Hand-over after the visit to a builder of mobile laser welding stations

They rebuild worn steel walls on site. Today a man holds the torch, and the beads wander. They want a six-axis collaborative arm on its own stand, carrying a fibre-laser welding head with filler wire.

**Volume and price:** 1,000 a year, middle of the market. We build small robot arms. Assembly is by hand with ordinary tools, and tooling must pay back at this volume.

**Arm**
- 5 kg at the tool face, centre of mass up to 100 mm off it. Head and sensor at most 3.5 kg of that; hoses pull too.
- 750 mm from shoulder axis to last joint's axis, with the tool still free to turn. Shoulder at least 350 mm above the deck.
- Stand, arm and head together under 42 kg.
- 180°/s at every joint between welds. Travel 300° each way, elbow 140°.
- Repeats within ±0.1 mm.

**Head**
- 1.0 mm wire, fibre with QBH plug, 6 mm tubes for water and gas.
- It must find the joint itself, as built-up walls drift.
- Nozzle and protective window are changed on site, without undoing hoses or losing the wire's aim.

**People and surroundings**
- People work beside it: it stops on contact and has no gaps that catch fingers at the turning joints.
- If power fails it holds itself; the tool may sink 25 mm.
- Stop function to ISO 13849-1, category 3, performance level d.
- Grinding dust and splashes: IP54.

**Fixed interfaces**
- Deck 8 mm thick, ten tapped M8 holes on a 248 mm circle.
- Tool face to ISO 9409-1-50-4-M6.
- Cabinet supplies 48 V at 12 A, a CAN pair and two separate stop lines through a 12-pin M23 plug.

## Design

**How far, and what hangs on the shoulder**

The last joint must reach 750 mm with the tool still free to turn, so the arm can't be straight there. I take 395 mm for the upper arm, 365 for the forearm and 112 for the wrist's step: 872 mm stretched. At 750 mm the elbow is still bent about 66°.

The worst load is the full 5 kg, 100 mm off the tool face, with the arm level. The face lies 85 mm from the wrist's crossing axes, so the load sits √(112² + 185²) = 216 mm from the first wrist axis and 976 mm from the shoulder. I estimate 2 kg for each wrist module, 4.5 for the elbow's, 0.7 for the forearm and 2 for the upper arm:

- Shoulder: 9.81 × (5 × 0.976 + 2 × 2.33 + 0.7 × 0.58 + 4.5 × 0.395 + 2 × 0.25) ≈ 120 N·m
- Elbow, by the same sum: about 52 N·m
- First wrist joint: about 12 N·m

One module used six times would be simplest. But a large module in each wrist adds about 7.5 kg at 0.78 m, or 57 N·m, and the shoulder then needs 177. So there are two drive sizes. The larger comes with a longer motor and a stronger gear at base and shoulder, and there are three housings: Ø140, Ø120 and Ø94.

| Joint | Needs, N·m | Motor × 100 × 0.65 | Gear, average | Rated |
|---|---|---|---|---|
| Shoulder | 120 | 156 | 140 | 140 |
| Elbow | 52 | 91 | 108 | 90 |
| Wrist | 12 | 32 | 39 | 24 |

The base joint turns about a vertical axis and carries no steady weight torque; it takes the shoulder's drive.

**Links**

A wrist whose three axes meet in one point is easier to compute, but needs special housings. An offset wrist uses the same module three times. The forearm runs 134 mm beside the upper arm, which leaves 54 mm between the tubes and lets the elbow fold to 160°.

Cast links would need a mould each. I bond 6061 tubes with 2 mm walls into turned collars. At 120 N·m the Ø90 tube sees 120,000 / 11,900 = 10 MPa, so stiffness sets its size. If all of that came as twist, the shortest bond, 18 mm, would see about 0.5 MPa.

**Everything through the middle of a joint**

Wires outside the arm would snag and wear, so gear, motor and encoders are all hollow. A strain wave unit goes in from the output end, and its crossed roller bearing carries the link. A frameless motor sits behind it. A thin tube fixed to the output runs back through the motor. It carries ten loose wires and turns the second encoder, which therefore reads the joint and not the motor. One step of its 19 bits is 976 × 2π / 524,288 = 0.012 mm at the load.

In the large joints twelve M4 screws of class 12.9 hold the output flange to the gear. At 6.3 kN each on a 28.5 mm radius they grip 240 to 320 N·m by friction, above the 200 N·m peak and the 225 of a stop without power. Four dowels in radial slots take any excess. The slots leave the centring to the pilot alone.

**Holding without power**

A spring-applied disc brake holds at any angle, but adds a coil and disc in line with every motor. The brief allows 25 mm of sink, so I use a sprung pin that drops between the eight teeth of a star on the motor shaft. It stands in the 16 mm space that the encoders need anyway. One tooth is 45° at the motor and 0.45° at the joint. The nozzle ends 228 mm from the last axis and 165 mm from the one before. With the arm stretched out level and all five joints above the base falling a whole tooth, it sinks (1,100 + 705 + 340 + 165 + 228) × 0.00785 = 20 mm. Six teeth would make it 2,538 × 0.0105 = 27 mm, and about 25 at 750 mm reach, which is too much. Between eight the pin has less time to drop, to be tested at speed. At 180°/s a tooth passes every 2.5 ms, in which the spring's 0.46 N moves the 4 g pin only 0.4 mm from rest, so it may skip over the teeth. If it does, shorted windings or stored power must slow the arm first; the model has neither yet.

A pin dropping in at speed could overload the gear, so the star is clamped between washers and slips. Graded washers set the slip at 160 to 190 N·m for base and shoulder, 120 to 145 for the elbow and 28 to 34 for the wrists, all above the loads to be held. But the star also slips as it catches a falling arm. After a whole tooth at 120 N·m the shoulder brings 120 × 0.00785 = 0.94 J, and a clutch set at 160 has only 40 N·m to spare. Without friction it slips another 0.94 / 40 = 0.024 rad, which is 26 mm at the nozzle. The gear's friction shortens that, by an amount still to be measured.

Opening either stop line drops all six pins and removes motor torque. One supplies the brakes and gate drivers; the other enables the buffer in their signals. Every joint reports both, and the cabinet tests them singly before each release.

**Seams that one straight driver can close**

Each module pushes a spigot into its neighbour's socket. Eight M3 or ten M4 countersunk screws go in radially, a pin and keyway allow one position only, and a rubber band covers the heads. An axial flange would need outside bolts, with corners for dust.

The turning gap is 1 mm, too narrow for a finger. Behind it, foam presses a PTFE ring against the housing. The elbow's skirt is only 2.3 mm thick and has no room for the usual rebate, so there the ring lies inside the skirt and runs on the gear's steel flange.

**What a thousand a year pays for**

The housings are hollow Ts, with a space closed in between gear seat and motor web that no steel core can leave. Milling from solid can't reach it well either. I cast them in A356 in permanent moulds with sand cores, walls mostly 3 mm, and machine the seats, sockets, rims and holes. The elbow bend is cast the same way. The base has draft inside, so steel cores will do there. The caps, 1,000 to 3,000 a year of each size, are moulded in PC-ABS with 1° of draft. Flanges, shafts and collars are turned; most plates and the brake stars are laser cut. The stand is a 204 × 4 stainless tube welded between two 12 mm plates, the lower one drilled for the deck's ten bolts. Gears, motors, bearings, encoders, solenoids, optics and connectors are bought.

**A long head on a short lever**

From receiver to nozzle the head is 351 mm long. Stood on the tool face, its middle would lie over 175 mm out. I lay it across, with the beam 80 mm above the face. The body is milled aluminium with a lens barrel screwed in at each end. The 160 mm focus lens leaves 20 mm between nozzle and work.

A line sensor looks at the joint 25 mm ahead of the focus, in the plane of wire and beam. The camera through the optics shows the melt but not the joint ahead. The price is that the arm must keep the head turned about its beam so that the sensor leads.

The protective window sits in a drawer behind two thumb screws. Gas enters at the barrel, so the nozzle unscrews with the hose on; its 6.5 mm stem is out of the thread before its cone reaches the wire tip. Two dowels keep the feed holder's aim.

**Wires, assembly, service**

The bus runs from board to board, three wires for each pole at 4 A each. Each module is wired and tested on the bench and comes with its tail. Base and shoulder modules are joined there, set on the base, and the arm grows outward. Then the tails are plugged in, the caps closed and the head mounted. For service a cap comes off with three screws and exposes board, plugs and the brake's release knob.

**Check against the brief**

- 5 kg at 100 mm: met for holding without the hoses, 120 of 140 N·m at the shoulder, on estimated masses. The hoses' pull must be measured: 20 N at the load uses up the rest.
- Reach: met, 872 mm for 750. Shoulder height: met, 305 + 44 + 1 + 67 = 417 mm for 350.
- Mass: 37 kg estimated against 42, head and sensor 3 kg of it against 3.5; both to be weighed.
- 180°/s: missed under load at base, shoulder and elbow. Their motors' back-voltage is then 0.15 × 314 = 47 V of the 48, so they reach it only at light load. The wrists need 28 V; to be tested. The other three must be wound for 0.10 N·m/A: 31 V, but half as much current again for boards and leads. Base and shoulder then draw 21.5 A instead of 14.4, and 31 instead of 21 for seconds; bridges, motor plugs, leads and cooling have still to be worked out for that. Lifting 5 kg at full stretch, the shoulder alone still takes 120 × 3.14 / 0.65 = 580 W, against the cabinet's 576; may it go slower there, and the elbow as it folds?
- Travel: missed at the shoulder. Its drive turns 360° each way, but the upper arm can't swing through straight down, where the stand is. The other joints turn 360° each way, the elbow 160°. The controller narrows this where the arm would strike itself, and the head's free-hanging hoses also limit turning. There are no hard stops. I see no cheap way past the stand, so I ask the buyer: is a swing over the top, from one side to the other, enough?
- ±0.1 mm: to be tested.
- Sink: missed by the sum without friction. The eight teeth allow 20 mm at full stretch and leave 5 mm, but the shoulder's clutch alone can slip another 26, and the pin's drop time adds to that. The gear's friction helps; the whole sink is to be measured, and a cure for the slip is still open. A disc brake at the shoulder, which has no tooth to wait for, has to be worked out.
- Contact stop, sensed from motor current: to be tested. Finger gaps: met at the turning seams, 1 mm; places where one link passes another are to be checked. The 54 mm between the tubes can trap a hand or forearm, so the controller must limit the elbow's speed and force as it folds, and folding takes longer. The limits are still to be set, and the squeeze must be measured for them.
- Stop function: laid out for category 3; performance level d is not yet shown. Failure rates, test coverage and common-cause faults have to be worked out.
- Laser light: people beside the arm need screens or eyewear. The model has none, so I ask the buyer what the station provides.
- IP54: to be tested.
- Wire, fibre, tubes, window and nozzle changes: provided for. Joint finding: the sensor is drawn, but must be tried on drifting walls.
- Deck, tool face and cabinet plug: met, with ten M8 on 248 mm, four M6 on 50 mm and a 12-pin M23.
- Assembly: by hand tools, plus a press and a bonding jig.
- Price, and whether the moulds pay back: not costed; quotes are needed.

The first castings need sectioning at the cap bosses, web root and gear seat, where thick metal meets thin walls.

I haven't yet put the new windings, with the boards and leads that they need, into the model that follows. They hold up its release, and so do the sink, the measuring of the elbow's squeeze and the buyer's answers.

design.py (build123d, millimetres) builds the pieces and their assembly, and ends with product, the parts list, where each made piece names the folder of its shop programs. Its other words: bodies: what moves as one, the first standing still; joins: how the copies of a body hold; joints: a tree, each at 0 in the pose drawn; holds_by: the pair that keeps a setting, or hand, or load; stops: copies that meet at the end of a range; couples: gears, screws, belts and cables; springs: their two ends; cables: drawn only; order: each copy with the way it comes from, and how far; show: about six seconds of the product at work; stands: false if it is held, hung or bolted down; mounted: what a wall, door or bench holds; part_of: the larger machine; yearly: how many are made in a year; spec: the ratings, loads, sizes and flows of such a product; drives: what moves each axis; tools: tool points with their payload; unit: two parts of one bought reducer or screw; harnesses: wires and cables with their ends, holds and runs, cut to length; tolerances: datums, sizes and fits that matter, by piece. Part 1 of 4:

FILE: design.py
"""Six-axis collaborative arm with a laser welding head, on its pedestal."""
import math
from types import SimpleNamespace as Sizes

from build123d import *


# ---------------------------------------------------------------- links and working pose
UPPER_ARM, FOREARM = 395, 365  # between the axes
UPPER_ARM_RISE, FOREARM_RISE, WRIST_RISE = 22, -41, -4  # degrees above level
BEAM_HEADING = 54  # of the laser beam, about the last axis
SEAM_GAP = 1  # between a housing and the socket that it turns on

# ---------------------------------------------------------------- threads and fits
PITCH = {2: 0.4, 3: 0.5, 4: 0.7, 5: 0.8, 6: 1, 8: 1.25}
CLEAR = {2: 2.4, 3: 3.4, 4: 4.5, 5: 5.5, 6: 6.6, 8: 9}
HEAD = {2: 3.8, 3: 5.5, 4: 7, 5: 8.5, 6: 10, 8: 13}  # ISO 4762
KEY = {2: 1.5, 3: 2.5, 4: 3, 5: 4, 6: 5, 8: 6}
SUNK_HEAD, SUNK_BY = 2.24, 0.25  # ISO 10642 head in diameters; its top lies this far under the face
SLIP, SEAM_PLAY, BOND = 0.04, 0.1, 0.1  # play of a pilot, of a seam's spigot and of a bonded seat
FLOAT = 0.02  # play of a bearing's outer ring that slides along its seat
PRESS, BEARING_PRESS, LEAD_IN, REAMING = 0.02, 0.01, 0.5, 0.1  # interference of a dowel and of a bearing, chamfer, what a small reamer takes
PRESSED_SHAFT, PRESSED_BORE = "js6", "JS7"  # bands about the drawn sizes of the wire tubes' and the motor bearings' press fits
EDGE_BREAK = 0.3  # of turned edges that a hand meets

# ---------------------------------------------------------------- seams: a spigot in a socket, radial screws, a band over them
SHOULDER_SEAM = Sizes(name="Shoulder", d=130, spigot=120, depth=12, screw=4, length=10, count=10, at=5.5, band=11.5)
ELBOW_SEAM = Sizes(name="Elbow", d=120, spigot=110, depth=12, screw=4, length=10, count=10, at=5.5, band=11)
BEND_SEAM = Sizes(name="Upper arm", d=106, spigot=96, depth=12, screw=4, length=10, count=10, at=5.5, band=11)
FOREARM_SEAM = Sizes(name="Forearm", d=92, spigot=82, depth=12, screw=4, length=10, count=10, at=5.5, band=11)
WRIST_SEAM = Sizes(name="Wrist", d=88, spigot=80, depth=11, screw=3, length=8, count=8, at=5, band=10)
BAND_T, BAND_GRIP, SOCKET_FLOOR, SPIGOT_WALL = 1, 0.25, 3, 7
SEAM_DRAW = 0.1  # the threads lie this much nearer the mouth than the countersinks, so that the heads draw the spigot home
SPIGOT_RELIEF = 0.3  # an output flange seats on its socket's floor; a collar seats on the mouth, and its spigot ends this far short of the floor
SEAM_PIN = Sizes(d=3, length=6, proud=1.4, play=0.05, way=2, past=2.5, corner=1)  # stands in the spigot, and enters a keyway of the socket
SLIDE_RING_T, SEAL_T, SEAL_REBATE = 0.5, 3, 1.5  # in a turning seam a foam ring, squeezed by a third, presses a PTFE ring into the housing's rebate
SEAM_SEAL = Sizes(t=SEAL_T, top=SEAL_REBATE - SLIDE_RING_T)  # the foam, and the height at which it meets the PTFE ring
NARROW_SEAL = Sizes(t=2, top=0.3)  # the elbow's is thinner than it is wide, so that it does not roll over

# ---------------------------------------------------------------- the drives; z runs from the seam toward the cap
LARGE = Sizes(
    name="Large", gear="strain wave reducer, hollow unit 25, 100 to 1, 67 N m, bore 29, with dowel holes", gear_d=115, gear_flange=9, gear_pcd=102, gear_body=90, gear_depth=27.5,
    gear_rise=21, gear_length=55.5, gear_bore=29, gear_shaft=35, output_d=76, output_pcd=57, input_d=42, input_pcd=35.5, gear_grams=(1428, 420, 200),
    seat=14, screw=4, gear_screw=16, output_screw=12, load_ring=1, dowel_angles=(45, 135, 225, 315), flange_z=-SEAM_GAP - SHOULDER_SEAM.depth,
    motor_d=85, stack=13, winding=5.5, motor_rim=2.2, lead_r=36.5, lead_pitch=3, lead_slot=12, stator_bore=63, rotor_bore=51, motor_torque=1.4, torque_constant=0.15, motor_grams=(164, 168, 120),
    lift=0, shaft_screw=20, shaft_bore=21, journal=25, bearing="6805", bearing_d=37, bearing_w=7, inner_ring=28.8,
    washer_d=37, star_root=17, spoke=5, wave_name="Large", wave_t=0.55, wave_preload=0.5, wave_force=300,
    tube=19, tube_bore=14, tube_bearing=Sizes(bearing="6703", journal=17, inner_ring=19.6, bearing_d=23, bearing_w=4), tube_nut=20,
    output_ring=30, motor_ring=44, pin_r=28, post_r=45.5, board_d=102, pad=Sizes(x=21, y=-11, wide=16, long=36), rated=90, peak=150,
    sockets={"J1": (0, -32), "J2": (38, 8), "J3": (40, -14), "J4": (0, 41), "J5": (-36, 18)})  # bus by the tube, bus by the side, motor, encoders, brake
SMALL = Sizes(
    name="Small", gear="strain wave reducer, hollow unit 17, 100 to 1, 24 N m, bore 19", gear_d=84, gear_flange=7, gear_pcd=74, gear_body=64, gear_depth=28.5,
    gear_rise=20, gear_length=56.5, gear_bore=19, gear_shaft=24, output_d=54, output_pcd=40, input_d=32, input_pcd=25.5, gear_grams=(680, 200, 120),
    seat=12, screw=3, gear_screw=12, output_screw=8, load_ring=0, dowel_angles=(), flange_z=-SEAM_GAP - WRIST_SEAM.depth,
    motor_d=60, stack=10, winding=4.5, motor_rim=1.8, lead_r=25.5, lead_pitch=1.8, lead_slot=8, stator_bore=43, rotor_bore=33, motor_torque=0.5, torque_constant=0.09, motor_grams=(68, 70, 54),
    lift=0, shaft_screw=16, shaft_bore=13.5, journal=17, bearing="6803", bearing_d=26, bearing_w=5, inner_ring=19.9,
    washer_d=24, star_root=12, spoke=4, wave_name="Small", wave_t=0.35, wave_preload=0.35, wave_force=100,
    tube=12, tube_bore=8, tube_bearing=Sizes(bearing="6700", journal=10, inner_ring=12.2, bearing_d=15, bearing_w=4), tube_nut=13,
    output_ring=21, motor_ring=34, pin_r=22.5, post_r=33, board_d=80, pad=Sizes(x=15, y=-6, wide=12, long=24), rated=24, peak=50,
    sockets={"J1": (0, -27), "J2": (27, 8), "J3": (27, -9), "J4": (0, 31), "J5": (-29, 14), "J6": (-4, 22)})  # and tool
# Base and shoulder have the large drive with a longer motor, a stronger clutch spring, and its gear in the high-torque grade: 140 N m on average, 204 at peak.
HEAVY = Sizes(**vars(LARGE) | dict(gear="high-torque strain wave reducer, hollow unit 25, 100 to 1, 87 N m, bore 29, with dowel holes", stack=23, motor_torque=2.4,
                                   motor_grams=(291, 170, 191), shaft_screw=30, wave_name="Heavy", wave_t=0.6, wave_force=400, rated=140, peak=200))
HEAVY.lift = HEAVY.stack - LARGE.stack  # of all that lies behind the motor
RATIO, EFFICIENCY, SPEED, GEAR_SCREWS, SHAFT_SCREWS, INPUT_THREAD = 100, 0.65, 180, 12, 6, 4.5
SLOTS, POLES, AIR_GAP, MAGNET_OVERHANG = 18, 20, 0.6, 2
SEAL_SEAT, OUTPUT_PILOT, INPUT_PILOT, LOAD_RING_W = 2.5, 0.8, 2.5, 9  # the output flange is centred in the seat of the gear's shaft seal
OUTPUT_DOWEL = Sizes(d=5, length=12, play=0.02, hole=7)  # slid into the large gears' holes with retaining compound, as a press would load the rollers; the load ring covers them
OUTPUT_SLOT = Sizes(long=6, wide=5.1)  # radial, one for each dowel: the pilot alone centres the flange, and the dowels take only torque
FLANGE_T, FLANGE_PILOT, WASHER_T, STAR_T, STAR_TEETH, PRESSURE_T, WAVES, WAVE_HIGH = 3, 2, 1, 1.5, 8, 1.5, 4, 1.2
KEYWAY, KEYWAY_DEPTH, CUT_PLAY = 4, 1, 0.15  # in the motor shaft, for the pressure washer's tab; play a side of laser-cut pieces
FINE_PITCH, FINE_RELIEF, FINE_UNDERCUT, SPANNER_HOLE = 0.5, 1, 0.7, (1.5, 2)  # threads of the encoder hub and the tube nut; holes for a pin spanner
POST, POST_STUD, POST_THREAD, POST_BOSS, POST_CLEAR, POST_ANGLES = 16, 8, 9, 7.4, 3.2, (45, 135, 225, 315)
PLATE_T, BOARD_SPACER, PAD_T, BOARD_T, BOARD_SLOT, RETAINER_SPACER, RETAINER_T, RETAINER_W, RETAINER_EYE = 4, 3, 3.5, 1.6, 3, 12, 1.5, 7, 14
GROMMET = Sizes(hole=6, bore=4, d=9, lip=1.5)
RING_T, MOTOR_RING_T, RING_PLAY, READ_GAP, READ_T, READ_W, READ_PITCH, READ_REACH = 3, 5, 0.02, 0.5, 3, 20, 14, 9
PIN_D, PIN_STROKE, PIN_CLEAR, SOLENOID_D, SOLENOID_H, SOLENOID_THREAD, SOLENOID_PITCH, PIN_SPRING = 4, 3, 1, 13, 18, 10, 0.75, 6
COIL_VOLTS, COIL_WATTS = 12, 2  # over-excited at 24 V for 0.1 s, the coil pulls 1 N across the open gap; then it holds at 30% duty
PIN_COLLAR, PIN_COLLAR_H, PIN_TIP, PIN_GUIDE, PIN_GUIDED, TOOTH_CLEAR = 9, 3, 3, 3.3, 2, 0.6  # the collar stops the star; the tip never leaves the bearing flange
TUBE_PRESS, TUBE_NUT_T, LEAD_ANGLE, TIE_SLOT, TIE_BAR = 0.03, 2, -22, (7, 3), 3
CLIP = Sizes(d=4, w=10, t=1.2, gap=0.2, bend=1, hole=4.4, screw_x=10, end=15, washer=0.8)  # nylon P-clip; the wires run along its y
CLIP_SCREW_R = 51  # under the first output flange, which stands still
for drive in HEAVY, LARGE, SMALL:
    drive.face_z = drive.seat - drive.gear_rise  # output face
    drive.gear_top = drive.seat + drive.gear_depth
    drive.input_z = drive.face_z - 1 + drive.gear_length
    drive.output_thread = 1.5 * drive.screw
    drive.stack_z = drive.input_z + 3
    drive.stack_top = drive.stack_z + drive.stack
    drive.hub = drive.shaft_screw - INPUT_THREAD + 0.5
    drive.hub_top = drive.input_z + drive.hub
    drive.sleeve_top = drive.stack_top + drive.winding + 3
    drive.sleeve_bore = drive.motor_d - 1.6
    drive.bearing_z = drive.sleeve_top + FLANGE_T - drive.bearing_w
    drive.star_z = drive.bearing_z + drive.bearing_w + WASHER_T
    drive.wave_z = drive.star_z + STAR_T + PRESSURE_T
    drive.nut_z = drive.wave_z + WAVE_HIGH  # the shoulder that the encoder hub is screwed down on
    drive.nut_thread = drive.journal - 1
    drive.plate_r = drive.post_r + POST_BOSS / 2
    drive.plate_z = drive.sleeve_top + FLANGE_T + POST
    drive.ring_top = drive.plate_z - READ_T - READ_GAP
    drive.shaft_top = drive.ring_top - RING_T - READ_GAP
    drive.tube_nut_z = drive.plate_z + drive.tube_bearing.bearing_w
    drive.read_y = drive.motor_ring / 2 + 5  # the read head's screws
    drive.board_z = drive.plate_z + PLATE_T + BOARD_SPACER
    drive.retainer_z = drive.board_z + BOARD_T + RETAINER_SPACER
LARGE.scallop_r, SMALL.scallop_r, SCALLOP = 54.5, 41.5, 12  # the boards, and the wrists' encoder plate, clear the caps' bosses
BUS_AMPS = 12  # the cabinet's fuse, which every board, plug and wire of the chain bears
BUS_NETS = ["+48V", "+48V", "+48V", "CANH", "SAFE_A", "GND", "GND", "GND", "CANL", "SAFE_B"]
ENCODER_NETS = ["+3V3", "GND", "ENC_CLK", "ENC_DATA", "ROTOR_CLK", "ROTOR_DATA"]
TOOL_NETS, LIGHT_NETS = ["RS485_A", "RS485_B", "IN_A", "IN_B", "TOOL_24V", "OUT_A", "OUT_B", "GND"], ["AUX_24V", "LIGHT"]
HUB_TOP, HUB_LIP, HUB_RELIEF = 5, 3, 1.6  # the output flange's hub reaches up into the gear's bore; the wire tube is pressed in onto its lip

# ---------------------------------------------------------------- housings and caps; the side socket points along +x
SHOULDER = Sizes(name="Shoulder", d=140, length=152, edge=15, side_z=67, side_x=82, blend=4, skirt=126, seal_d=131, seal=SEAM_SEAL, side=SHOULDER_SEAM, end=SHOULDER_SEAM, drive=HEAVY)
ELBOW = Sizes(name="Elbow", d=120, length=140, edge=16, side_z=68, side_x=82, blend=8, skirt=115.4, seal_d=None, seal=NARROW_SEAL, side=FOREARM_SEAM, end=ELBOW_SEAM, drive=LARGE)
WRIST = Sizes(name="Wrist", d=94, length=126, edge=14, side_z=53, side_x=58, blend=4, skirt=85, seal_d=89, seal=SEAM_SEAL, side=WRIST_SEAM, end=WRIST_SEAM, drive=SMALL)
WALL, FLARE, SEAT_RING, POST_HOLE, RIM_HOLE = 3, 2, 7.5, (6.5, 8), (7.5, 9)
RIM_SLANT, CROWN = 17, 3
CAP_DRAFT = 1
CAP_WALL, GASKET_T, GASKET_GAP = 2.2, 1.5, 1  # closed-cell foam, squeezed by a third
CAP_SCREW_ANGLES, CAP_SCREW_IN, CAP_SCREW, RIM_BOSS, RIM_BOSS_DEPTH, CAP_BOSS, CAP_WELL, CAP_FLOOR = (60, 180, 300), 5.5, 10, 8, 14, 9.4, 6, 3
SPOT_FACE, SPOT_DEPTH, CAP_SLEEVE, CAP_HOLE = 5, 1, 4, 4.3  # each cap screw is tightened onto a sleeve, which sets the squeeze
RATING_PLATE = Sizes(w=70, h=40, t=0.5, z=24, heading=-91)

# ---------------------------------------------------------------- elbow bend and tubular links; a collar's outline is (radius, height)
BEND = Sizes(d=120, length=128, crown=6, edge=28, side_z=65, side_x=88, blend=10, side=BEND_SEAM, end=ELBOW_SEAM)
UPPER_TUBE, FOREARM_TUBE, TUBE_WALL, TUBE_BOND = 90, 70, 2, 0.4  # wall and play in the collars
SHOULDER_COLLAR = Sizes(seam=SHOULDER_SEAM, tube=UPPER_TUBE, stop=0, grooves=(), outline=[(68, 0, 1.5), (68, 8), (66, 11), (48, 19), (48, 21, 0.5)])
BEND_COLLAR = Sizes(seam=BEND_SEAM, tube=UPPER_TUBE, stop=-2, grooves=(), outline=[(53, 0, 0.5), (53, 6), (47, 11), (46.5, 16, EDGE_BREAK)])
ELBOW_COLLAR = Sizes(seam=FOREARM_SEAM, tube=FOREARM_TUBE, stop=0, grooves=(), outline=[(45, 0, 0.5), (44, 4), (40, 19), (36.5, 22)])
WRIST_COLLAR = Sizes(seam=WRIST_SEAM, tube=FOREARM_TUBE, stop=10, grooves=(20, 25.5), outline=[(44, 0, 0.5), (44, 3), (38, 10), (38, 32, 1)])
GROOVE_W, GROOVE_DEPTH = 2, 1
UPPER_TUBE_L = UPPER_ARM - SHOULDER.side_x - SHOULDER_COLLAR.stop - BEND.side_x - BEND_COLLAR.stop
FOREARM_TUBE_L = FOREARM - ELBOW.side_x - ELBOW_COLLAR.stop - WRIST.side_x - WRIST_COLLAR.stop

# ---------------------------------------------------------------- pedestal and base; the base's connector points along its +x
PEDESTAL_D, PEDESTAL_H, FOOT_D, FOOT_PCD, FOOT_BOLTS, PEDESTAL_PLATE = 204, 305, 274, 248, 10, 12
PEDESTAL_WALL, FOOT_HOLE, TOP_HOLE, FLOOR_BOLT = 4, 184, 110, 20
PEDESTAL_EDGE = 0.5  # chamfer round the top of both plates
DECK = FLOOR_BOLT - PEDESTAL_PLATE  # top of the platform, into which the foot is bolted
BASE_D, BASE_H, BASE_RIM, BASE_NECK, BASE_PCD, BASE_POCKET, BASE_HEADING, BASE_DRAFT = 202, 44, 13, 138, 174, 24, -113, 2
BASE_EDGE = 1.5  # chamfer of the foot, which shows as a seam over the pedestal
BASE_HOLLOW, BASE_THROAT_Z, BASE_FLOOR, POCKET_WALL, BASE_DOWEL, DOWEL_HOLE, DOWEL_SLOT = 156, 25, 14, 5, 8, (9, 10), 2
INLET = Sizes(x=94, z=17, w=32, thread=20, pitch=1.5, length=10, nut=26, nose=14, tapped=17, passage=20, wall=13, room=22)  # M23 socket with an M20 x 1.5 stem
PLUG_D, PLUG_L = 27, 72
CLIP_BOSS = Sizes(x=30, y=58, z=12, d=12)  # hangs in the base, for the clip beside the plug pair

# ---------------------------------------------------------------- tool flange: ISO 9409-1-50-4-M6
TOOL_BODY, TOOL_H, TOOL_D, TOOL_PCD, TOOL_RECESS, TOOL_RECESS_DEPTH, TOOL_DOWEL = 27, 31, 63, 50, 31.5, 6, 6
TOOL_ROOM, TOOL_ROOM_DEPTH, TOOL_WELL, TOOL_WELL_DEPTH, TOOL_THREAD, TOOL_PIN_HOLE = 60, 15, 36, 22, (10, 12), (7, 8.5)
TOOL_SOCKET = Sizes(z=20, x=43.2, thread=8, pitch=0.75, length=8, nose=9, passage=26)  # M8, eight pins
TIE_MOUNT = Sizes(x=-11, w=10, foot=1, bridge=5, h=3, slot=3)
LIGHT_RING = Sizes(bore=84, w=4, hole=2, hole_z=12.8)  # green status light

# ---------------------------------------------------------------- welding head; z runs along the beam, x away from the tool flange, y to the right
BEAM_HEIGHT = 80
BODY_W, BODY_REAR, BODY_FRONT, BODY_EDGE, BODY_BORE = 60, -15, 90, 4, 34.2
BODY_RELIEF = Sizes(z=44, long=58, deep=10)  # cut across the underside and the left side, for lightness
BODY_SEAM = Sizes(z=52, deep=0.8)  # V-groove across the top, between the mirror's end of the body and the lens's
BARREL_D, BARREL_THREAD, BARREL_PITCH, BARREL_STEM, COLLIMATOR_L, FOCUS_L = 56, 36, 1.5, 10, 58, 58
PORT_THREAD, PORT_PITCH, PORT_DEPTH = 24, 1, 10  # takes the fibre receiver, and the nozzle
LENS_D, LENS_EDGE, LENS_SEAT, LENS_THREAD, LENS_PITCH, LENS_RING, APERTURE = 25, 5, 12, 27, 0.75, 3, 20
WINDOW_D, WINDOW_T, WINDOW_POCKET, WINDOW_CLEAR, WINDOW_SEAL, WINDOW_RING_T = 22, 2, 22.2, 18, 1.6, 2.4  # the seal is an O-ring of 2, squeezed
DRAWER = Sizes(z=13, w=30, t=9, end=14, play=0.2, face=-18, cover_w=45, cover_h=20, cover_t=5, screws=37)  # of the window, on the left
MIRROR_Z, MIRROR_D, MIRROR_T, MIRROR_RECESS, SLEEVE_BORE = 24, 25.4, 1.5, 1, 21
SLEEVE_SCREW = Sizes(d=5, length=14, z=4, sunk=1.75)  # its cone sets the sleeve's depth and turn
NOZZLE_L, NOZZLE_D, NOZZLE_COLLAR, NOZZLE_TIP, NOZZLE_MOUTH, STAND_OFF = 80, 32, 20, 8, 5, 20
NOZZLE_STEM, NOZZLE_FLATS, FLAT_W = 6.5, 27, 16  # the stem is out of its thread before the cone reaches the wire tip
FOCUS_Z = BODY_FRONT + FOCUS_L + NOZZLE_L + STAND_OFF
NOZZLE_STEPS = [(WINDOW_CLEAR, 32), (12, 52), (8, 72)]  # drilled from behind: diameter, end
RECEIVER_D, RECEIVER_L, FIBRE_PLUG_D, FIBRE_PLUG_L, FIBRE_GUARD_L, FIBRE_TIP, FIBRE_WATER = 42, 50, 26, 88, 62, 15.5, (36, 66)
CAMERA_THREAD, CAMERA_BLOCK, CAMERA_D, CAMERA_L = 16, 26, 20, 78
WATER_X, WATER_Z = -21.5, 5
GAS_X, GAS_Z = -18.5, 38  # under the focus barrel, so that its hose stays on when the nozzle is changed
WATER_FACE, WATER_SUNK = 16, 1.5  # spot face, on which a fitting's gasket seals
HEAD_DOWEL = Sizes(d=4, length=16, proud=6, play=0.02, reamed=7, drilled=8)  # pressed in the bracket and the feed holder
M3_HOLE, M4_HOLE, M5_HOLE, WATER_HOLE, CAMERA_HOLE = (6.5, 8), (8.5, 10.5), (11.5, 14), (6, BODY_W / 2 + 1), (10, 20)  # tapped and drilled depths
ADAPTER = Sizes(t=12, spigot=4, sunk=4, rear=-34, front=66, left=34)
BRACKET = Sizes(t=10, sunk=5.5, rear=-30, step=14, front=66, low=36, high=100, window=(32, 26), window_at=46,
                foot_screws=(0, 32, 58), foot_dowels=(-9, 47), head_screws=[(68, 28), (68, 54), (92, 28), (92, 54)], head_dowels=(21, 59))
SENSOR = Sizes(long=114, wide=66, high=41, x=17, z=22, gland=12, cover=18, lid_screws=(-48, 0, 48), screws=[(24, -5), (24, 45)])
SENSOR_WINDOW = Sizes(d=18, sunk=5, pitch=34)  # of the line laser and its camera
LOOK_AHEAD = 25  # both windows face the joint this far before the focus, in the plane of wire and beam
FEED_HOLDER = Sizes(long=20, wide=25, high=34, z=79, out=16, screws=22, sunk=7)
HOLDER_DOWEL = Sizes(x=13, z=6)  # two, across the holder's corners, keep the wire's aim when it has been off
FEED_TUBE = Sizes(d=5, wall=1.5, start=55, straight=92, bend=26, radius=30, tip=63, thread=8)
FEED_FLAT = Sizes(deep=0.5, long=8)  # the set screw bears on it, and so clocks the tube
WIRE_TIP = Sizes(d=8, length=20, nose=3, bore=1.15, guide=8, socket=7.5)  # guides 1.0 wire to 15 mm from the focus
FITTING = Sizes(tube=6, stem=4, hexagon=12, hexagon_h=4, d=11.8, body=16.5, h=19, insert=17, orifice=2.5)
UNION = Sizes(d=10, length=21, socket=6, insert=13)  # couples the filler's liner to the feed tube


# ================================================================ sketches and cutters
STANDING, HANGING = (Align.CENTER, Align.CENTER, Align.MIN), (Align.CENTER, Align.CENTER, Align.MAX)


def tan(degrees):
    return math.tan(math.radians(degrees))


def polar(radius, degrees, z=0):
    return Vector(radius * math.cos(math.radians(degrees)), radius * math.sin(math.radians(degrees)), z)


def corners(profile):
    """The points of a closed outline (r, z); a third number chamfers that corner."""
    points = []
    for before, here, after in zip(profile[-1:] + profile, profile, profile[1:] + profile[:1]):
        for other in (before, after) if len(here) > 2 else ():
            share = here[2] / math.dist(here[:2], other[:2])
            points.append((here[0] + (other[0] - here[0]) * share, here[1] + (other[1] - here[1]) * share))
        if len(here) == 2:
            points.append(here)
    return points


def half_section(profile, plane=Plane.XZ):
    with BuildSketch(plane) as section:
        with BuildLine():
            Polyline(*corners(profile), close=True)
        make_face()
    return section.sketch


def ring_profile(bore, outside, z0, z1):
    return [(bore / 2, z0), (outside / 2, z0), (outside / 2, z1), (bore / 2, z1)]


def turned(profile):
    with BuildPart() as piece:
        revolve(half_section(profile))
    return piece.part


def ring(bore, outside, height):
    return turned(ring_profile(bore, outside, 0, height))


def tapped(d, depth, drilled, pitch=None):
    """A blind tapped hole, from z = 0 down, with its drill's point."""
    core = (d - (pitch or PITCH[d])) / 2
    return turned([(0, 2), (d / 2, 2), (d / 2, -depth), (core, -depth), (core, -drilled), (0, -drilled - core / tan(59))])


def reamed(d, depth, drilled):
    """A blind reamed hole, from z = 0 down, with its drill's point."""
    core = (round(d) - REAMING) / 2
    return turned([(0, 2), (d / 2, 2), (d / 2, -depth), (core, -depth), (core, -drilled), (0, -drilled - core / tan(59))])


def seam_screws(seam, draw=0):
    """Where a seam's screw heads lie, in a socket whose mouth is z = 0 and whose floor is up."""
    spots = [polar(1, (k + 0.5) * 360 / seam.count) for k in range(seam.count)]
    return [Location(Plane(out * (seam.d / 2 - BAND_T - SUNK_BY) + (0, 0, seam.at - draw), x_dir=(0, 0, 1), z_dir=out)) for out in spots]


def seam_pin(seam):
    """Where the pin leaves the spigot, between two screws."""
    return Pos((seam.spigot - SEAM_PLAY) / 2, 0, seam.at) * Rot(0, 90, 0)


SEAM_PIN_HOLE = (SEAM_PIN.d - PRESS, SEAM_PIN.length - SEAM_PIN.proud, SEAM_PIN.length - SEAM_PIN.proud + 0.7)


def socket_cutter(seam):
    """What is machined out of a socket: bore, lead-in, keyway, the band's rebate and the countersunk holes."""
    r, head, hole = seam.spigot / 2, SUNK_HEAD * seam.screw / 2, CLEAR[seam.screw] / 2
    with BuildPart() as cutter:
        revolve(half_section([(0, -1), (r + LEAD_IN + 1, -1), (r, LEAD_IN), (r, seam.depth), (0, seam.depth)]))
        revolve(half_section(ring_profile(seam.d - 2 * BAND_T, seam.d + 30, -1, seam.band)))
        with BuildSketch(Plane((r, 0, -1))):
            RectangleRounded(2 * SEAM_PIN.way, SEAM_PIN.d + SEAM_PIN.play, SEAM_PIN.corner)
        extrude(amount=seam.at + SEAM_PIN.past + 1)
        with Locations(*seam_screws(seam)):
            add(turned([(0, 0.5), (head + 0.5, 0.5), (hole, hole - head), (hole, -6), (0, -6)]))
    return cutter.part


def spigot_thread(seam):
    """How deep a spigot is tapped and drilled."""
    reach = seam.length - (seam.d - seam.spigot) / 2 + BAND_T + SUNK_BY
    return reach + 1.25, reach + 2.75


def spigot_cutter(seam):
    sink = (seam.d - seam.spigot) / 2 - BAND_T - SUNK_BY
    with BuildPart() as cutter:
        with Locations(*[spot * Pos(0, 0, -sink) for spot in seam_screws(seam, SEAM_DRAW)]):
            add(tapped(seam.screw, *spigot_thread(seam)))
        with Locations(seam_pin(seam)):
            add(reamed(*SEAM_PIN_HOLE))
    return cutter.part


# ================================================================ castings
def side_socket(h):
    """The frame of a casting's side socket: z points into it."""
    return Location(Plane((h.side_x, 0, h.side_z), x_dir=(0, 0, 1), z_dir=(-1, 0, 0)))


def rim_plane(h, lift=0):
    """The slanted plane on which a cap meets its housing."""
    middle = h.length - CROWN - h.edge - h.d / 2 * tan(RIM_SLANT)
    return Plane((0, 0, middle), x_dir=(1, 0, tan(RIM_SLANT)), z_dir=(-tan(RIM_SLANT), 0, 1)).offset(lift)


def cap_screws(h):
    """Where the cap's screws cross the housing's rim."""
    spots = [polar(h.d / 2 - CAP_SCREW_IN, angle) for angle in CAP_SCREW_ANGLES]
    return [spot + (0, 0, rim_plane(h).origin.Z + spot.X * tan(RIM_SLANT)) for spot in spots]


def branch_section(h, profile):
    return half_section(profile, Plane((0, 0, h.side_z), x_dir=(0, 0, -1), z_dir=(0, -1, 0)))


def branch_axis(h):
    return Axis((0, 0, h.side_z), (1, 0, 0))


def branch_room(h, stock):
    """Half section of the room in the side branch, which narrows to the socket's floor."""
    wide, throat, step = h.side.d / 2 - WALL, h.side.spigot / 2 - SOCKET_FLOOR, h.side_x - h.side.depth - 5
    return [(0, 1), (wide, 1), (wide, step - 6), (throat, step), (throat, h.side_x + stock + 1), (0, h.side_x + stock + 1)]


def housing_skin(h, stock=0):
    with BuildPart() as skin:
        with Locations((0, 0, h.length / 2)):
            Cylinder(h.d / 2, h.length + 40, rotation=(0, 0, 180))
        revolve(branch_section(h, ring_profile(0, h.side.d, 1, h.side_x + stock)), branch_axis(h))
        fillet(skin.edges().filter_by(GeomType.BSPLINE), h.blend)
        split(bisect_by=Plane.XY.offset(-stock))
        split(bisect_by=rim_plane(h, stock), keep=Keep.BOTTOM)
    return skin.part


def housing_room(h, stock=0):
    """The cored inside of a housing: gear seat, a web that carries the motor sleeve, and the bosses."""
    drive, inner = h.drive, h.d / 2 - WALL
    ring_top, web_z, sleeve = drive.seat + SEAT_RING, drive.gear_top + 2, drive.motor_d / 2 + WALL
    with BuildPart() as web:
        revolve(half_section([(0, web_z), (inner - FLARE, web_z), (inner + 1, web_z - FLARE - 1), (inner + 1, web_z + WALL + FLARE + 1), (inner - FLARE, web_z + WALL),
                              (sleeve, web_z + WALL, FLARE), (sleeve, drive.sleeve_top + stock), (0, drive.sleeve_top + stock)]))
        split(bisect_by=Plane.YZ.offset(sleeve + 3), keep=Keep.BOTTOM)
        with BuildSketch(Plane.XY.offset(web_z + 1)):
            with Locations(*[polar(drive.post_r, angle) for angle in POST_ANGLES]):
                Circle(POST_BOSS / 2)
        extrude(amount=drive.sleeve_top + stock - web_z - 1)
        revolve(half_section(ring_profile(0, drive.sleeve_bore - 2, 0, h.length)), mode=Mode.SUBTRACT)
    with BuildPart() as room:
        with Locations((0, 0, (ring_top + h.length) / 2)):
            Cylinder(inner, h.length - ring_top, rotation=(0, 0, 180))
        fillet(room.edges().sort_by(Axis.Z)[0], FLARE)
        revolve(branch_section(h, branch_room(h, stock)), branch_axis(h))
        split(bisect_by=Plane.XY.offset(ring_top))
        revolve(half_section([(0, -stock - 1), (h.skirt / 2 - 2, -stock - 1), (h.skirt / 2 - 2, drive.seat - 1.5, FLARE),
                              (drive.gear_body / 2 - 1.5, drive.seat - 1.5), (drive.gear_body / 2 - 1.5, ring_top + 1), (0, ring_top + 1)]))
        add(web.part, mode=Mode.SUBTRACT)
        for spot, angle in zip(cap_screws(h), CAP_SCREW_ANGLES):
            with BuildSketch(Plane(spot - (0, 0, RIM_BOSS_DEPTH), x_dir=polar(1, angle))):
                SlotCenterPoint((2, 0), (0, 0), RIM_BOSS)
            extrude(amount=h.length, mode=Mode.SUBTRACT)
    return room.part


def gear_screw_spots(drive, z):
    return [polar(drive.gear_pcd / 2, (k + 0.5) * 360 / GEAR_SCREWS, z) for k in range(GEAR_SCREWS)]


def gear_thread(drive):
    reach = drive.gear_screw - drive.gear_flange
    return max(reach + 1.5, SEAT_RING + 1.5), SEAT_RING + 3


def housing(h):
    drive = h.drive
    with BuildPart() as casting:
        add(housing_skin(h))
        add(housing_room(h), mode=Mode.SUBTRACT)
        revolve(half_section([(0, -1), (h.skirt / 2, -1), (h.skirt / 2, drive.seat), (drive.gear_body / 2, drive.seat, LEAD_IN),  # gear seat
                              (drive.gear_body / 2, drive.gear_top), ((drive.motor_d + BOND) / 2, drive.gear_top),  # stator seat
                              ((drive.motor_d + BOND) / 2, drive.stack_top), (drive.sleeve_bore / 2, drive.stack_top),
                              (drive.sleeve_bore / 2, drive.sleeve_top + 1), (0, drive.sleeve_top + 1)]), mode=Mode.SUBTRACT)
        if h.seal_d:
            Cylinder(h.seal_d / 2, 2 * SEAL_REBATE, mode=Mode.SUBTRACT)  # the slide ring runs on this rebate's floor
        with Locations(*[Pos(spot) * Rot(180, 0, 0) for spot in gear_screw_spots(drive, drive.seat)]):
            add(tapped(drive.screw, *gear_thread(drive)), mode=Mode.SUBTRACT)
        with Locations(*[polar(drive.post_r, angle, drive.sleeve_top) for angle in POST_ANGLES]):
            add(tapped(3, *POST_HOLE), mode=Mode.SUBTRACT)
        with Locations(*cap_screws(h)):
            Cylinder(SPOT_FACE / 2, 2 * SPOT_DEPTH, mode=Mode.SUBTRACT)  # spot face on the slant
        with Locations(*[spot - (0, 0, SPOT_DEPTH) for spot in cap_screws(h)]):
            add(tapped(3, *RIM_HOLE), mode=Mode.SUBTRACT)
        with Locations(side_socket(h)):
            add(socket_cutter(h.side), mode=Mode.SUBTRACT)
    return casting.part


def make_shoulder_housing():
    return housing(SHOULDER)


def make_elbow_housing():
    return housing(ELBOW)


def make_wrist_housing():
    return housing(WRIST)


def dome_section(r, low, top, crown, edge, draft=0):
    """Half section of a crown, a round edge and a wall."""
    with BuildSketch(Plane.XZ) as section:
        with BuildLine():
            Polyline((0, top), (0, low), (-r - (top - crown - low) * tan(draft), low), (-r, top - crown))
            TangentArc((0, top), (-r, top - crown), tangent=(-1, 0))
        make_face()
        fillet(section.vertices().sort_by_distance((-r, top, 0))[0], edge)
    return section.sketch


def bend_skin(stock=0):
    with BuildPart() as skin:
        revolve(dome_section(BEND.d / 2, -20, BEND.length, BEND.crown, BEND.edge))
        revolve(branch_section(BEND, ring_profile(0, BEND.side.d, 1, BEND.side_x + stock)), branch_axis(BEND))
        fillet(skin.edges().filter_by(GeomType.BSPLINE), BEND.blend)
        split(bisect_by=Plane.XY.offset(-stock))
    return skin.part


def bend_room(stock=0):
    inner, throat, floor = BEND.d / 2 - WALL, BEND.end.spigot / 2 - SOCKET_FLOOR, BEND.end.depth + 3
    with BuildPart() as room:
        revolve(dome_section(inner, floor, BEND.length - WALL, BEND.crown, BEND.edge - WALL))
        fillet(room.edges().sort_by(Axis.Z)[0], FLARE)
        revolve(branch_section(BEND, branch_room(BEND, stock)), branch_axis(BEND))
        revolve(half_section(ring_profile(0, 2 * throat, -stock - 1, floor + 1)))
    return room.part


def make_elbow_bend():
    with BuildPart() as bend:
        add(bend_skin())
        add(bend_room(), mode=Mode.SUBTRACT)
        add(socket_cutter(BEND.end), mode=Mode.SUBTRACT)
        with Locations(side_socket(BEND)):
            add(socket_cutter(BEND.side), mode=Mode.SUBTRACT)
    return bend.part


BASE_SOCKET = Pos(0, 0, BASE_H) * Rot(180, 0, 0)
BASE_INLET = Pos(INLET.x, 0, INLET.z) * Rot(0, 90, 0)
BASE_BOLT_ANGLES = (45, 135, 225, 315)
BASE_DOWELS = [polar(BASE_PCD / 2, angle) for angle in (90, 270)]
BASE_CLIP = Pos(CLIP_BOSS.x, CLIP_BOSS.y, CLIP_BOSS.z) * Rot(0, 0, 90) * Rot(180, 0, 0)


def bolt_pockets(stock=0):
    with BuildSketch(Plane.XY.offset(BASE_FLOOR + stock)) as floors:
        with PolarLocations(BASE_PCD / 2 + 15, len(BASE_BOLT_ANGLES), BASE_BOLT_ANGLES[0]):
            SlotCenterToCenter(30, BASE_POCKET - 2 * stock)
    return floors.sketch


def base_casting(stock=0):
    seam, lean = SHOULDER_SEAM, tan(BASE_DRAFT)
    ledge, throat = BASE_H - seam.band, seam.spigot / 2 - SOCKET_FLOOR
    boss = BASE_POCKET / 2 + POCKET_WALL
    with BuildPart() as hollow:
        revolve(half_section([(0, -stock), (BASE_HOLLOW / 2 + stock * lean, -stock), (BASE_HOLLOW / 2 - BASE_FLOOR * lean, BASE_FLOOR, 2), (throat, BASE_THROAT_Z),
                              (throat + (BASE_H - BASE_THROAT_Z + stock) * lean, BASE_H + stock), (0, BASE_H + stock)]))
        with BuildSketch(Plane.XY.offset(BASE_THROAT_Z)):  # room behind the connector
            with Locations(((INLET.x - INLET.wall) / 2, 0)):
                RectangleRounded(INLET.x - INLET.wall, INLET.room, 4)
        extrude(amount=-BASE_THROAT_Z - stock, taper=-BASE_DRAFT)
        with Locations(*[polar(BASE_PCD / 2, angle, -stock) for angle in BASE_BOLT_ANGLES]):  # bosses behind the bolts' pockets
            Cone(boss - stock * lean, boss + BASE_THROAT_Z * lean, BASE_THROAT_Z + stock, align=STANDING, mode=Mode.SUBTRACT)
        with Locations(BASE_CLIP.position):
            Cone(CLIP_BOSS.d / 2, CLIP_BOSS.d / 2 + (BASE_THROAT_Z - CLIP_BOSS.z) * lean, BASE_THROAT_Z - CLIP_BOSS.z, align=STANDING, mode=Mode.SUBTRACT)
    with BuildPart() as base:
        revolve(half_section([(BASE_D / 2 + stock * lean, -stock), (BASE_D / 2 - BASE_RIM * lean, BASE_RIM), (BASE_NECK / 2, ledge),
                              (seam.d / 2 + 1, ledge, 1.5), (seam.d / 2 + 1 - (seam.band + stock) * lean, BASE_H + stock), (0, BASE_H + stock), (0, -stock)]))
        with BuildSketch(Plane.XY.offset(BASE_RIM - 3)):  # boss of the connector
            with Locations((INLET.x - 18, 0)):
                RectangleRounded(42, INLET.w + 2, 4)
        extrude(amount=ledge - BASE_RIM + 2, taper=BASE_DRAFT + 1)
        split(bisect_by=Plane((INLET.x + 1.9, 0, 0), z_dir=(-1, 0, -tan(1.5))))
        add(hollow.part, mode=Mode.SUBTRACT)
        if stock:
            with BuildPart(mode=Mode.SUBTRACT) as pockets:
                extrude(bolt_pockets(stock), BASE_H, taper=-BASE_DRAFT)
                fillet(pockets.edges().group_by(Axis.Z)[0], FLARE)
    return base.part


def dowel_slot():
    """The second dowel only clocks the base."""
    with BuildSketch() as slot:
        with Locations(BASE_DOWELS[1]):
            SlotCenterToCenter(DOWEL_SLOT, BASE_DOWEL + SLIP, rotation=90)
    return slot.sketch


def make_base():
    with BuildPart() as base:
        add(base_casting())
        revolve(half_section([(BASE_D / 2 - BASE_EDGE - 1, -1), (BASE_D / 2 + 1, -1), (BASE_D / 2 + 1, BASE_EDGE + 1)]), mode=Mode.SUBTRACT)
        with Locations(BASE_SOCKET):
            add(socket_cutter(SHOULDER_SEAM), mode=Mode.SUBTRACT)
        extrude(bolt_pockets(), BASE_H, mode=Mode.SUBTRACT)
        with Locations(*[polar(BASE_PCD / 2, angle) for angle in BASE_BOLT_ANGLES]):
            Hole(CLEAR[8] / 2)
        with Locations(BASE_DOWELS[0]):
            Hole((BASE_DOWEL + SLIP) / 2, DOWEL_HOLE[0])
            Hole((BASE_DOWEL - 0.2) / 2, DOWEL_HOLE[1])
        extrude(dowel_slot(), DOWEL_HOLE[0], mode=Mode.SUBTRACT)
        with Locations(BASE_CLIP):
            add(tapped(4, *M4_HOLE), mode=Mode.SUBTRACT)
        with Locations(BASE_INLET):
            Box(2 * BASE_H, BASE_D, 20, align=(Align.CENTER, Align.CENTER, Align.MIN), mode=Mode.SUBTRACT)  # the connector's flat
            add(tapped(INLET.thread, INLET.tapped, INLET.passage, INLET.pitch), mode=Mode.SUBTRACT)
    return base.part


# ================================================================ caps and seals
def cap_section(h, inset):
    """Half section of a cap's outside, or of the room in it."""
    return dome_section(h.d / 2 - inset, h.side_z - 10, h.length - inset, CROWN, h.edge - inset, CAP_DRAFT)


def cap_room(h):
    with BuildPart() as room:
        revolve(cap_section(h, CAP_WALL))
        for spot in cap_screws(h):
            with Locations(spot):
                add(turned([(0, -8), (CAP_BOSS / 2, -8), (CAP_BOSS / 2 + 70 * tan(0.6), 62), (0, 62)]), mode=Mode.SUBTRACT)
    return room.part


def cap_wells(h):
    with BuildPart() as wells:
        with Locations(*cap_screws(h)):
            floor = GASKET_GAP + CAP_FLOOR
            add(turned([(0, -3), (CAP_HOLE / 2, -3), (CAP_HOLE / 2, floor), (CAP_WELL / 2, floor), (CAP_WELL / 2 + 60 * tan(0.6), floor + 60), (0, floor + 60)]))
    return wells.part


def cap(h):
    with BuildPart() as shell:
        revolve(cap_section(h, 0))
        split(bisect_by=rim_plane(h, GASKET_GAP))
        add(cap_room(h), mode=Mode.SUBTRACT)
        add(cap_wells(h), mode=Mode.SUBTRACT)
    return shell.part


def make_shoulder_cap():
    return cap(SHOULDER)


def make_elbow_cap():
    return cap(ELBOW)


def make_wrist_cap():
    return cap(WRIST)


def gasket(h):
    stretch, outer, inner = math.hypot(1, tan(RIM_SLANT)), h.d / 2 - 0.3, h.d / 2 - WALL - 0.5
    spots = [rim_plane(h).to_local_coords(spot) for spot in cap_screws(h)]
    with BuildPart() as seal:
        with BuildSketch():
            Ellipse(outer * stretch, outer)
            Ellipse(inner * stretch, inner, mode=Mode.SUBTRACT)
            with Locations(*[(spot.X, spot.Y) for spot in spots]):
                Circle(5.1)
                Circle(CAP_SLEEVE / 2, mode=Mode.SUBTRACT)
        extrude(amount=GASKET_T)
    return seal.part


def make_shoulder_gasket():
    return gasket(SHOULDER)


def make_elbow_gasket():
    return gasket(ELBOW)


def make_wrist_gasket():
    return gasket(WRIST)


def cap_sleeve_profile():
    return ring_profile(3.2, CAP_SLEEVE, -SPOT_DEPTH, GASKET_GAP + CAP_FLOOR)


def make_cap_sleeve():
    return turned(cap_sleeve_profile())


def band(seam):
    return ring(seam.d - 2 * (BAND_T + BAND_GRIP), seam.d, seam.band)


def make_shoulder_band():
    return band(SHOULDER_SEAM)


def make_elbow_band():
    return band(ELBOW_SEAM)


def make_upper_arm_band():
    return band(BEND_SEAM)


def make_forearm_band():
    return band(FOREARM_SEAM)


def make_wrist_band():
    return band(WRIST_SEAM)


def seam_seal(h):  # closed-cell EPDM foam
    return ring(h.end.spigot - SEAM_PLAY, (h.seal_d or h.skirt) - 1, h.seal.t)


def make_shoulder_seam_seal():
    return seam_seal(SHOULDER)


def make_elbow_seam_seal():
    return seam_seal(ELBOW)


def make_wrist_seam_seal():
    return seam_seal(WRIST)


def slide_ring(h):
    return ring(h.end.spigot + 1, h.seal_d - 0.4, SLIDE_RING_T)


def make_shoulder_slide_ring():
    return slide_ring(SHOULDER)


def elbow_slide_ring_profile():
    """The elbow's wall has no room for a rebate. Its ring lies in the skirt, round the screw heads, and runs on the gear's steel flange."""
    return ring_profile(ELBOW.end.spigot + 0.4, ELBOW.skirt - 1, 0, LARGE.seat - LARGE.gear_flange - ELBOW.seal.top)


def make_elbow_slide_ring():
    return turned(elbow_slide_ring_profile())


def make_wrist_slide_ring():
    return slide_ring(WRIST)


def make_rating_plate():
    with BuildPart() as plate:
        revolve(half_section(ring_profile(SHOULDER.d, SHOULDER.d + 2 * RATING_PLATE.t, 0, RATING_PLATE.h)), revolution_arc=math.degrees(2 * RATING_PLATE.w / SHOULDER.d))
    return plate.part


# ================================================================ links
def collar_profile(c):
    """The spigot lies under z = 0, and the tube is bonded in from above."""
    spigot, bore, top = (c.seam.spigot - SEAM_PLAY) / 2, (c.tube + TUBE_BOND) / 2, c.outline[-1][1]
    throat, mouth, low = c.tube / 2 - TUBE_WALL - 1, c.seam.spigot / 2 - SPIGOT_WALL, SPIGOT_RELIEF - c.seam.depth
    hollow = [(throat, c.stop - 2), (mouth, min(c.stop - 2, -1)), (mouth, low)] if mouth > throat else [(throat, low)]
    return [(spigot, low, LEAD_IN), (spigot, 0), *c.outline, (bore, top, 0.3), (bore, c.stop), (throat, c.stop), *hollow]


def collar(c):
    with BuildPart() as piece:
        revolve(half_section(collar_profile(c)))
        for z in c.grooves:
            revolve(half_section(ring_profile(2 * (c.outline[-1][0] - GROOVE_DEPTH), c.seam.d, z, z + GROOVE_W)), mode=Mode.SUBTRACT)
            chamfer(piece.edges(Select.LAST).filter_by(GeomType.CIRCLE).group_by(SortBy.RADIUS)[-1], EDGE_BREAK)
        with Locations(Rot(180, 0, 0)):
            add(spigot_cutter(c.seam), mode=Mode.SUBTRACT)
    return piece.part


def make_shoulder_collar():
    return collar(SHOULDER_COLLAR)


def make_bend_collar():
    return collar(BEND_COLLAR)


def make_elbow_collar():
    return collar(ELBOW_COLLAR)


def make_wrist_collar():
    return collar(WRIST_COLLAR)


def make_upper_arm_tube():
    return ring(UPPER_TUBE - 2 * TUBE_WALL, UPPER_TUBE, UPPER_TUBE_L)


def make_forearm_tube():
    return ring(FOREARM_TUBE - 2 * TUBE_WALL, FOREARM_TUBE, FOREARM_TUBE_L)


# ================================================================ pedestal
def make_pedestal_foot():
    with BuildPart() as foot:
        with BuildSketch():
            Circle(FOOT_D / 2)
            Circle(FOOT_HOLE / 2, mode=Mode.SUBTRACT)
            with PolarLocations(FOOT_PCD / 2, FOOT_BOLTS):
                Circle(CLEAR[8] / 2, mode=Mode.SUBTRACT)
        extrude(amount=PEDESTAL_PLATE)
        chamfer(foot.faces().sort_by(Axis.Z)[-1].outer_wire().edges(), PEDESTAL_EDGE)
    return foot.part


def make_pedestal_tube():
    return ring(PEDESTAL_D - 2 * PEDESTAL_WALL, PEDESTAL_D, PEDESTAL_H - 2 * PEDESTAL_PLATE)


def make_pedestal_top():
    with BuildPart() as top:
        with BuildSketch():
            Circle(PEDESTAL_D / 2)
            Circle(TOP_HOLE / 2, mode=Mode.SUBTRACT)
        extrude(amount=PEDESTAL_PLATE)
        chamfer(top.faces().sort_by(Axis.Z)[-1].outer_wire().edges(), PEDESTAL_EDGE)
        with Locations(*[polar(BASE_PCD / 2, angle) for angle in BASE_BOLT_ANGLES]):
            Hole(8 / 2)  # M8
        with Locations(*BASE_DOWELS):
            Hole((BASE_DOWEL - PRESS) / 2)
    return top.part


# ================================================================ made parts of a drive
def output_pilot(drive):
    return drive.gear_shaft + 2 * SEAL_SEAT - SLIP


def output_hub(drive):
    return drive.gear_bore - 2


def output_flange_profile(h, stock=0):
    """As turned. The seating face, the pilot and the wire tube's seat are then cut in one set-up."""
    drive, spigot = h.drive, (h.end.spigot - SEAM_PLAY) / 2
    hub, seat, lip = output_hub(drive) / 2, (drive.tube - TUBE_PRESS) / 2 - stock, drive.tube_bore / 2 + 1
    return [(lip, drive.flange_z, LEAD_IN), (spigot, drive.flange_z, LEAD_IN), (spigot, 0), (hub, 0), (hub, HUB_TOP, LEAD_IN), (seat, HUB_TOP, LEAD_IN + stock),
            (seat, drive.flange_z + HUB_LIP), (lip, drive.flange_z + HUB_LIP)]


def output_screw_spots(drive, z):
    return [polar(drive.output_pcd / 2, k * 360 / GEAR_SCREWS, z) for k in range(GEAR_SCREWS)]

def output_dowel_spots(drive, z):
    return [polar(drive.output_pcd / 2, angle, z) for angle in drive.dowel_angles]


def output_slots(drive):
    with BuildSketch() as slots:
        with Locations(*[Rot(0, 0, angle) * Pos(drive.output_pcd / 2, 0) for angle in drive.dowel_angles]):
            SlotOverall(OUTPUT_SLOT.long, OUTPUT_SLOT.wide)
    return slots.sketch


OUTPUT_SOCKET = Pos(0, 0, -SEAM_GAP) * Rot(180, 0, 0)  # the socket that a module's output flange sits in
FLANGE_CLIP = Pos(-CLIP_SCREW_R, 0, HEAVY.flange_z) * Rot(0, 180, 0)


def output_flange(h):
    d = h.drive
    hub, relief, pilot, recess, pilot_z = output_hub(d) / 2, d.gear_shaft / 2 + 1, output_pilot(d) / 2, d.gear_body / 2 + 0.5, d.face_z + OUTPUT_PILOT
    with BuildPart() as flange:
        revolve(half_section(output_flange_profile(h)))
        revolve(half_section([(hub, 0), (hub, d.face_z - HUB_RELIEF), (relief, d.face_z - HUB_RELIEF), (relief, pilot_z), (pilot, pilot_z, 0.3),
                              (pilot, d.face_z), (recess, d.face_z), (recess, 0)]), mode=Mode.SUBTRACT)
        with Locations(*output_screw_spots(d, 0)):
            Hole(CLEAR[d.screw] / 2)
        if d.dowel_angles:
            extrude(output_slots(d), d.flange_z, mode=Mode.SUBTRACT)
        if h is SHOULDER:
            with Locations(FLANGE_CLIP):
                add(tapped(4, *M4_HOLE), mode=Mode.SUBTRACT)
        with Locations(OUTPUT_SOCKET):
            add(spigot_cutter(h.end), mode=Mode.SUBTRACT)
    return flange.part


def make_shoulder_output_flange():
    return output_flange(SHOULDER)


def make_elbow_output_flange():
    return output_flange(ELBOW)


def make_wrist_output_flange():
    return output_flange(WRIST)


def make_load_ring():
    """Spreads the pull of the large output flanges' screws on the aluminium: class 12.9 at 4.5 N m, 6.3 kN each.
    They grip 240 to 320 N m, more than the 225 of a stop without power; the dowels take what goes beyond."""
    with BuildPart() as washer:
        with BuildSketch():
            Circle((LARGE.output_pcd + LOAD_RING_W) / 2)
            Circle((LARGE.output_pcd - LOAD_RING_W) / 2, mode=Mode.SUBTRACT)
            with Locations(*output_screw_spots(LARGE, 0)):
                Circle(CLEAR[LARGE.screw] / 2, mode=Mode.SUBTRACT)
        extrude(amount=LARGE.load_ring)
    return washer.part


def wire_tube_profile(drive):
    """The output encoder's shaft: a nut clamps the ring and a ball bearing against the shoulder."""
    bore, body, journal = drive.tube_bore / 2, drive.tube / 2, drive.tube_bearing.journal / 2
    low, shoulder, top = drive.flange_z + HUB_LIP, drive.ring_top - RING_T, drive.tube_nut_z + TUBE_NUT_T + 0.5
    return [(bore, low), (body, low, 0.3), (body, shoulder), (journal, shoulder), (journal, top, 0.3), (bore, top, 0.3)]


def tube_relief(drive):
    """Diameter, start and end of the groove in which the thread runs out."""
    return drive.tube_bearing.journal - FINE_UNDERCUT, drive.tube_nut_z - FINE_RELIEF, drive.tube_nut_z


def shaft_relief(drive):
    return drive.nut_thread - FINE_UNDERCUT, drive.nut_z, drive.nut_z + FINE_RELIEF


def groove(d, start, end):
    return half_section(ring_profile(d, d + 4, start, end))


def wire_tube(drive):
    with BuildPart() as tube:
        revolve(half_section(wire_tube_profile(drive)))
        revolve(groove(*tube_relief(drive)), mode=Mode.SUBTRACT)
    return tube.part


def make_shoulder_wire_tube():
    return wire_tube(HEAVY)


def make_elbow_wire_tube():
    return wire_tube(LARGE)


def make_wrist_wire_tube():
    return wire_tube(SMALL)


def encoder_hub_profile(drive):
    """The clutch's nut. It backs the whole wave washer, and carries the motor's encoder ring, which comes off with it."""
    bore, flange, spigot, seat_z = drive.nut_thread / 2, drive.washer_d / 2 + 1, drive.output_ring / 2 + 1 - SLIP / 2, drive.ring_top - MOTOR_RING_T
    return [(bore, drive.nut_z), (flange, drive.nut_z), (flange, seat_z), (spigot, seat_z), (spigot, drive.shaft_top, 0.3), (bore, drive.shaft_top)]


def spanner_spots(drive):
    return [polar((drive.nut_thread + drive.output_ring + 2) / 4, angle, drive.shaft_top) for angle in (90, 270)]


def encoder_hub(drive):
    with BuildPart() as hub:
        revolve(half_section(encoder_hub_profile(drive)))
        with Locations(*spanner_spots(drive)):
            Hole(SPANNER_HOLE[0] / 2, SPANNER_HOLE[1])
    return hub.part


def make_large_encoder_hub():
    return encoder_hub(LARGE)


def make_small_encoder_hub():
    return encoder_hub(SMALL)


def motor_shaft_profile(drive):
    """It is centred on the gear's input end; the rotor slides on from behind."""
    bore, pilot, hub, journal = drive.shaft_bore / 2, (drive.input_d + SLIP) / 2, (drive.rotor_bore - SLIP) / 2, (drive.journal + BEARING_PRESS) / 2
    neck, nose, low, rotor_z = drive.journal / 2 + 1.2, drive.nut_thread / 2, drive.input_z - INPUT_PILOT, drive.stack_z - MAGNET_OVERHANG
    return [(bore, drive.input_z), (pilot, drive.input_z), (pilot, low, 0.3), (hub + 1.5, low), (hub + 1.5, rotor_z), (hub, rotor_z), (hub, drive.hub_top, 0.3),
            (neck, drive.hub_top), (neck, drive.bearing_z), (journal, drive.bearing_z), (journal, drive.nut_z), (nose, drive.nut_z), (nose, drive.shaft_top, 0.3), (bore, drive.shaft_top)]


def shaft_screw_spots(drive, z):
    return [polar(drive.input_pcd / 2, k * 360 / SHAFT_SCREWS, z) for k in range(SHAFT_SCREWS)]


def motor_shaft(drive):
    with BuildPart() as shaft:
        revolve(half_section(motor_shaft_profile(drive)))
        revolve(groove(*shaft_relief(drive)), mode=Mode.SUBTRACT)
        with BuildSketch(Plane.YZ.offset(drive.journal / 2 - KEYWAY_DEPTH)):
            SlotCenterPoint((0, drive.shaft_top), (0, drive.star_z + STAR_T), KEYWAY)
        extrude(amount=2 * KEYWAY_DEPTH, mode=Mode.SUBTRACT)
        with Locations(*shaft_screw_spots(drive, drive.hub_top)):
            Hole(CLEAR[3] / 2, drive.hub)
    return shaft.part


def make_shoulder_motor_shaft():
    return motor_shaft(HEAVY)


def make_elbow_motor_shaft():
    return motor_shaft(LARGE)


def make_wrist_motor_shaft():
    return motor_shaft(SMALL)


def bearing_flange_profile(drive):
    """The gear's own bearings locate the shaft, so this seat has no shoulder."""
    seat, pilot, top = (drive.bearing_d + SLIP) / 2, (drive.sleeve_bore - SLIP) / 2, drive.sleeve_top + FLANGE_T
    under, low = drive.sleeve_top - FLANGE_PILOT, drive.bearing_z
    return [(seat, low), *([(seat + 3, low), (seat + 3, under)] if low < under else []), (pilot, under, LEAD_IN), (pilot, drive.sleeve_top),
            (drive.plate_r, drive.sleeve_top, 0.3), (drive.plate_r, top, 0.3), (seat, top, 0.3)]


def bearing_flange(drive):
    with BuildPart() as flange:
        revolve(half_section(bearing_flange_profile(drive)))
        with Locations(*[polar(drive.post_r, angle, drive.sleeve_top) for angle in POST_ANGLES]):
            Hole(POST_CLEAR / 2)
        with Locations((-drive.pin_r, 0, drive.sleeve_top)):
            Hole(PIN_GUIDE / 2)
        with BuildSketch(Plane((0, 0, drive.bearing_z), x_dir=polar(1, LEAD_ANGLE))):  # way out for the motor leads
            SlotCenterPoint((drive.plate_r, 0), (drive.lead_r, 0), drive.lead_slot)
        extrude(amount=drive.bearing_w, mode=Mode.SUBTRACT)
    return flange.part


def make_large_bearing_flange():
    return bearing_flange(LARGE)


def make_small_bearing_flange():
    return bearing_flange(SMALL)


def friction_washer_profile(drive):
    """Parted off in graded thicknesses, by which the slip torque is set: 160 to 190 N m at base and shoulder, 120 to 145 at the elbow, 28 to 34 at the wrists."""
    return ring_profile(drive.journal + 0.1, drive.inner_ring, 0, WASHER_T)


def make_large_friction_washer():
    return turned(friction_washer_profile(LARGE))


def make_small_friction_washer():
    return turned(friction_washer_profile(SMALL))


def pressure_washer(drive):
    """Keyed to the shaft, so that the star slips on it and not on the wave washer."""
    with BuildPart() as washer:
        with BuildSketch():
            Circle(drive.washer_d / 2)
            Circle(drive.journal / 2 + CUT_PLAY, mode=Mode.SUBTRACT)
            with Locations((drive.journal / 2 + CUT_PLAY, 0)):
                Rectangle(2 * KEYWAY_DEPTH, KEYWAY - 2 * CUT_PLAY)
        extrude(amount=PRESSURE_T)
    return washer.part


def make_large_pressure_washer():
    return pressure_washer(LARGE)


def make_small_pressure_washer():
    return pressure_washer(SMALL)


def brake_star(drive):
    """Light and springy, since the pin stops it dead."""
    tip = math.sqrt((drive.pin_r - PIN_TIP / 2 - TOOTH_CLEAR) ** 2 - (drive.spoke / 2) ** 2)
    with BuildPart() as star:
        with BuildSketch() as outline:
            Circle(drive.star_root)
            with PolarLocations(tip / 2, STAR_TEETH, 180 / STAR_TEETH):
                Rectangle(tip, drive.spoke)
            fillet(outline.vertices().filter_by(lambda corner: Vector(corner).length < tip), 2)
            Circle(drive.journal / 2 + CUT_PLAY, mode=Mode.SUBTRACT)
        extrude(amount=STAR_T)
    return star.part


def make_large_brake_star():
    return brake_star(LARGE)


def make_small_brake_star():
    return brake_star(SMALL)


def read_head_screws(drive, z):
    return [Vector(side * READ_PITCH / 2, drive.read_y, z) for side in (-1, 1)]


def encoder_plate_blank(drive):
    with BuildSketch() as blank:
        Circle(drive.plate_r)
        with Locations((drive.plate_r - TIE_BAR - TIE_SLOT[1] / 2, 0)):  # for a cable tie
            SlotOverall(*TIE_SLOT, rotation=90, mode=Mode.SUBTRACT)
        if drive is SMALL:  # the cap's lowest boss reaches down past the plate
            with Locations(polar(drive.scallop_r, CAP_SCREW_ANGLES[1])):
                Circle(SCALLOP / 2, mode=Mode.SUBTRACT)
    return blank.sketch
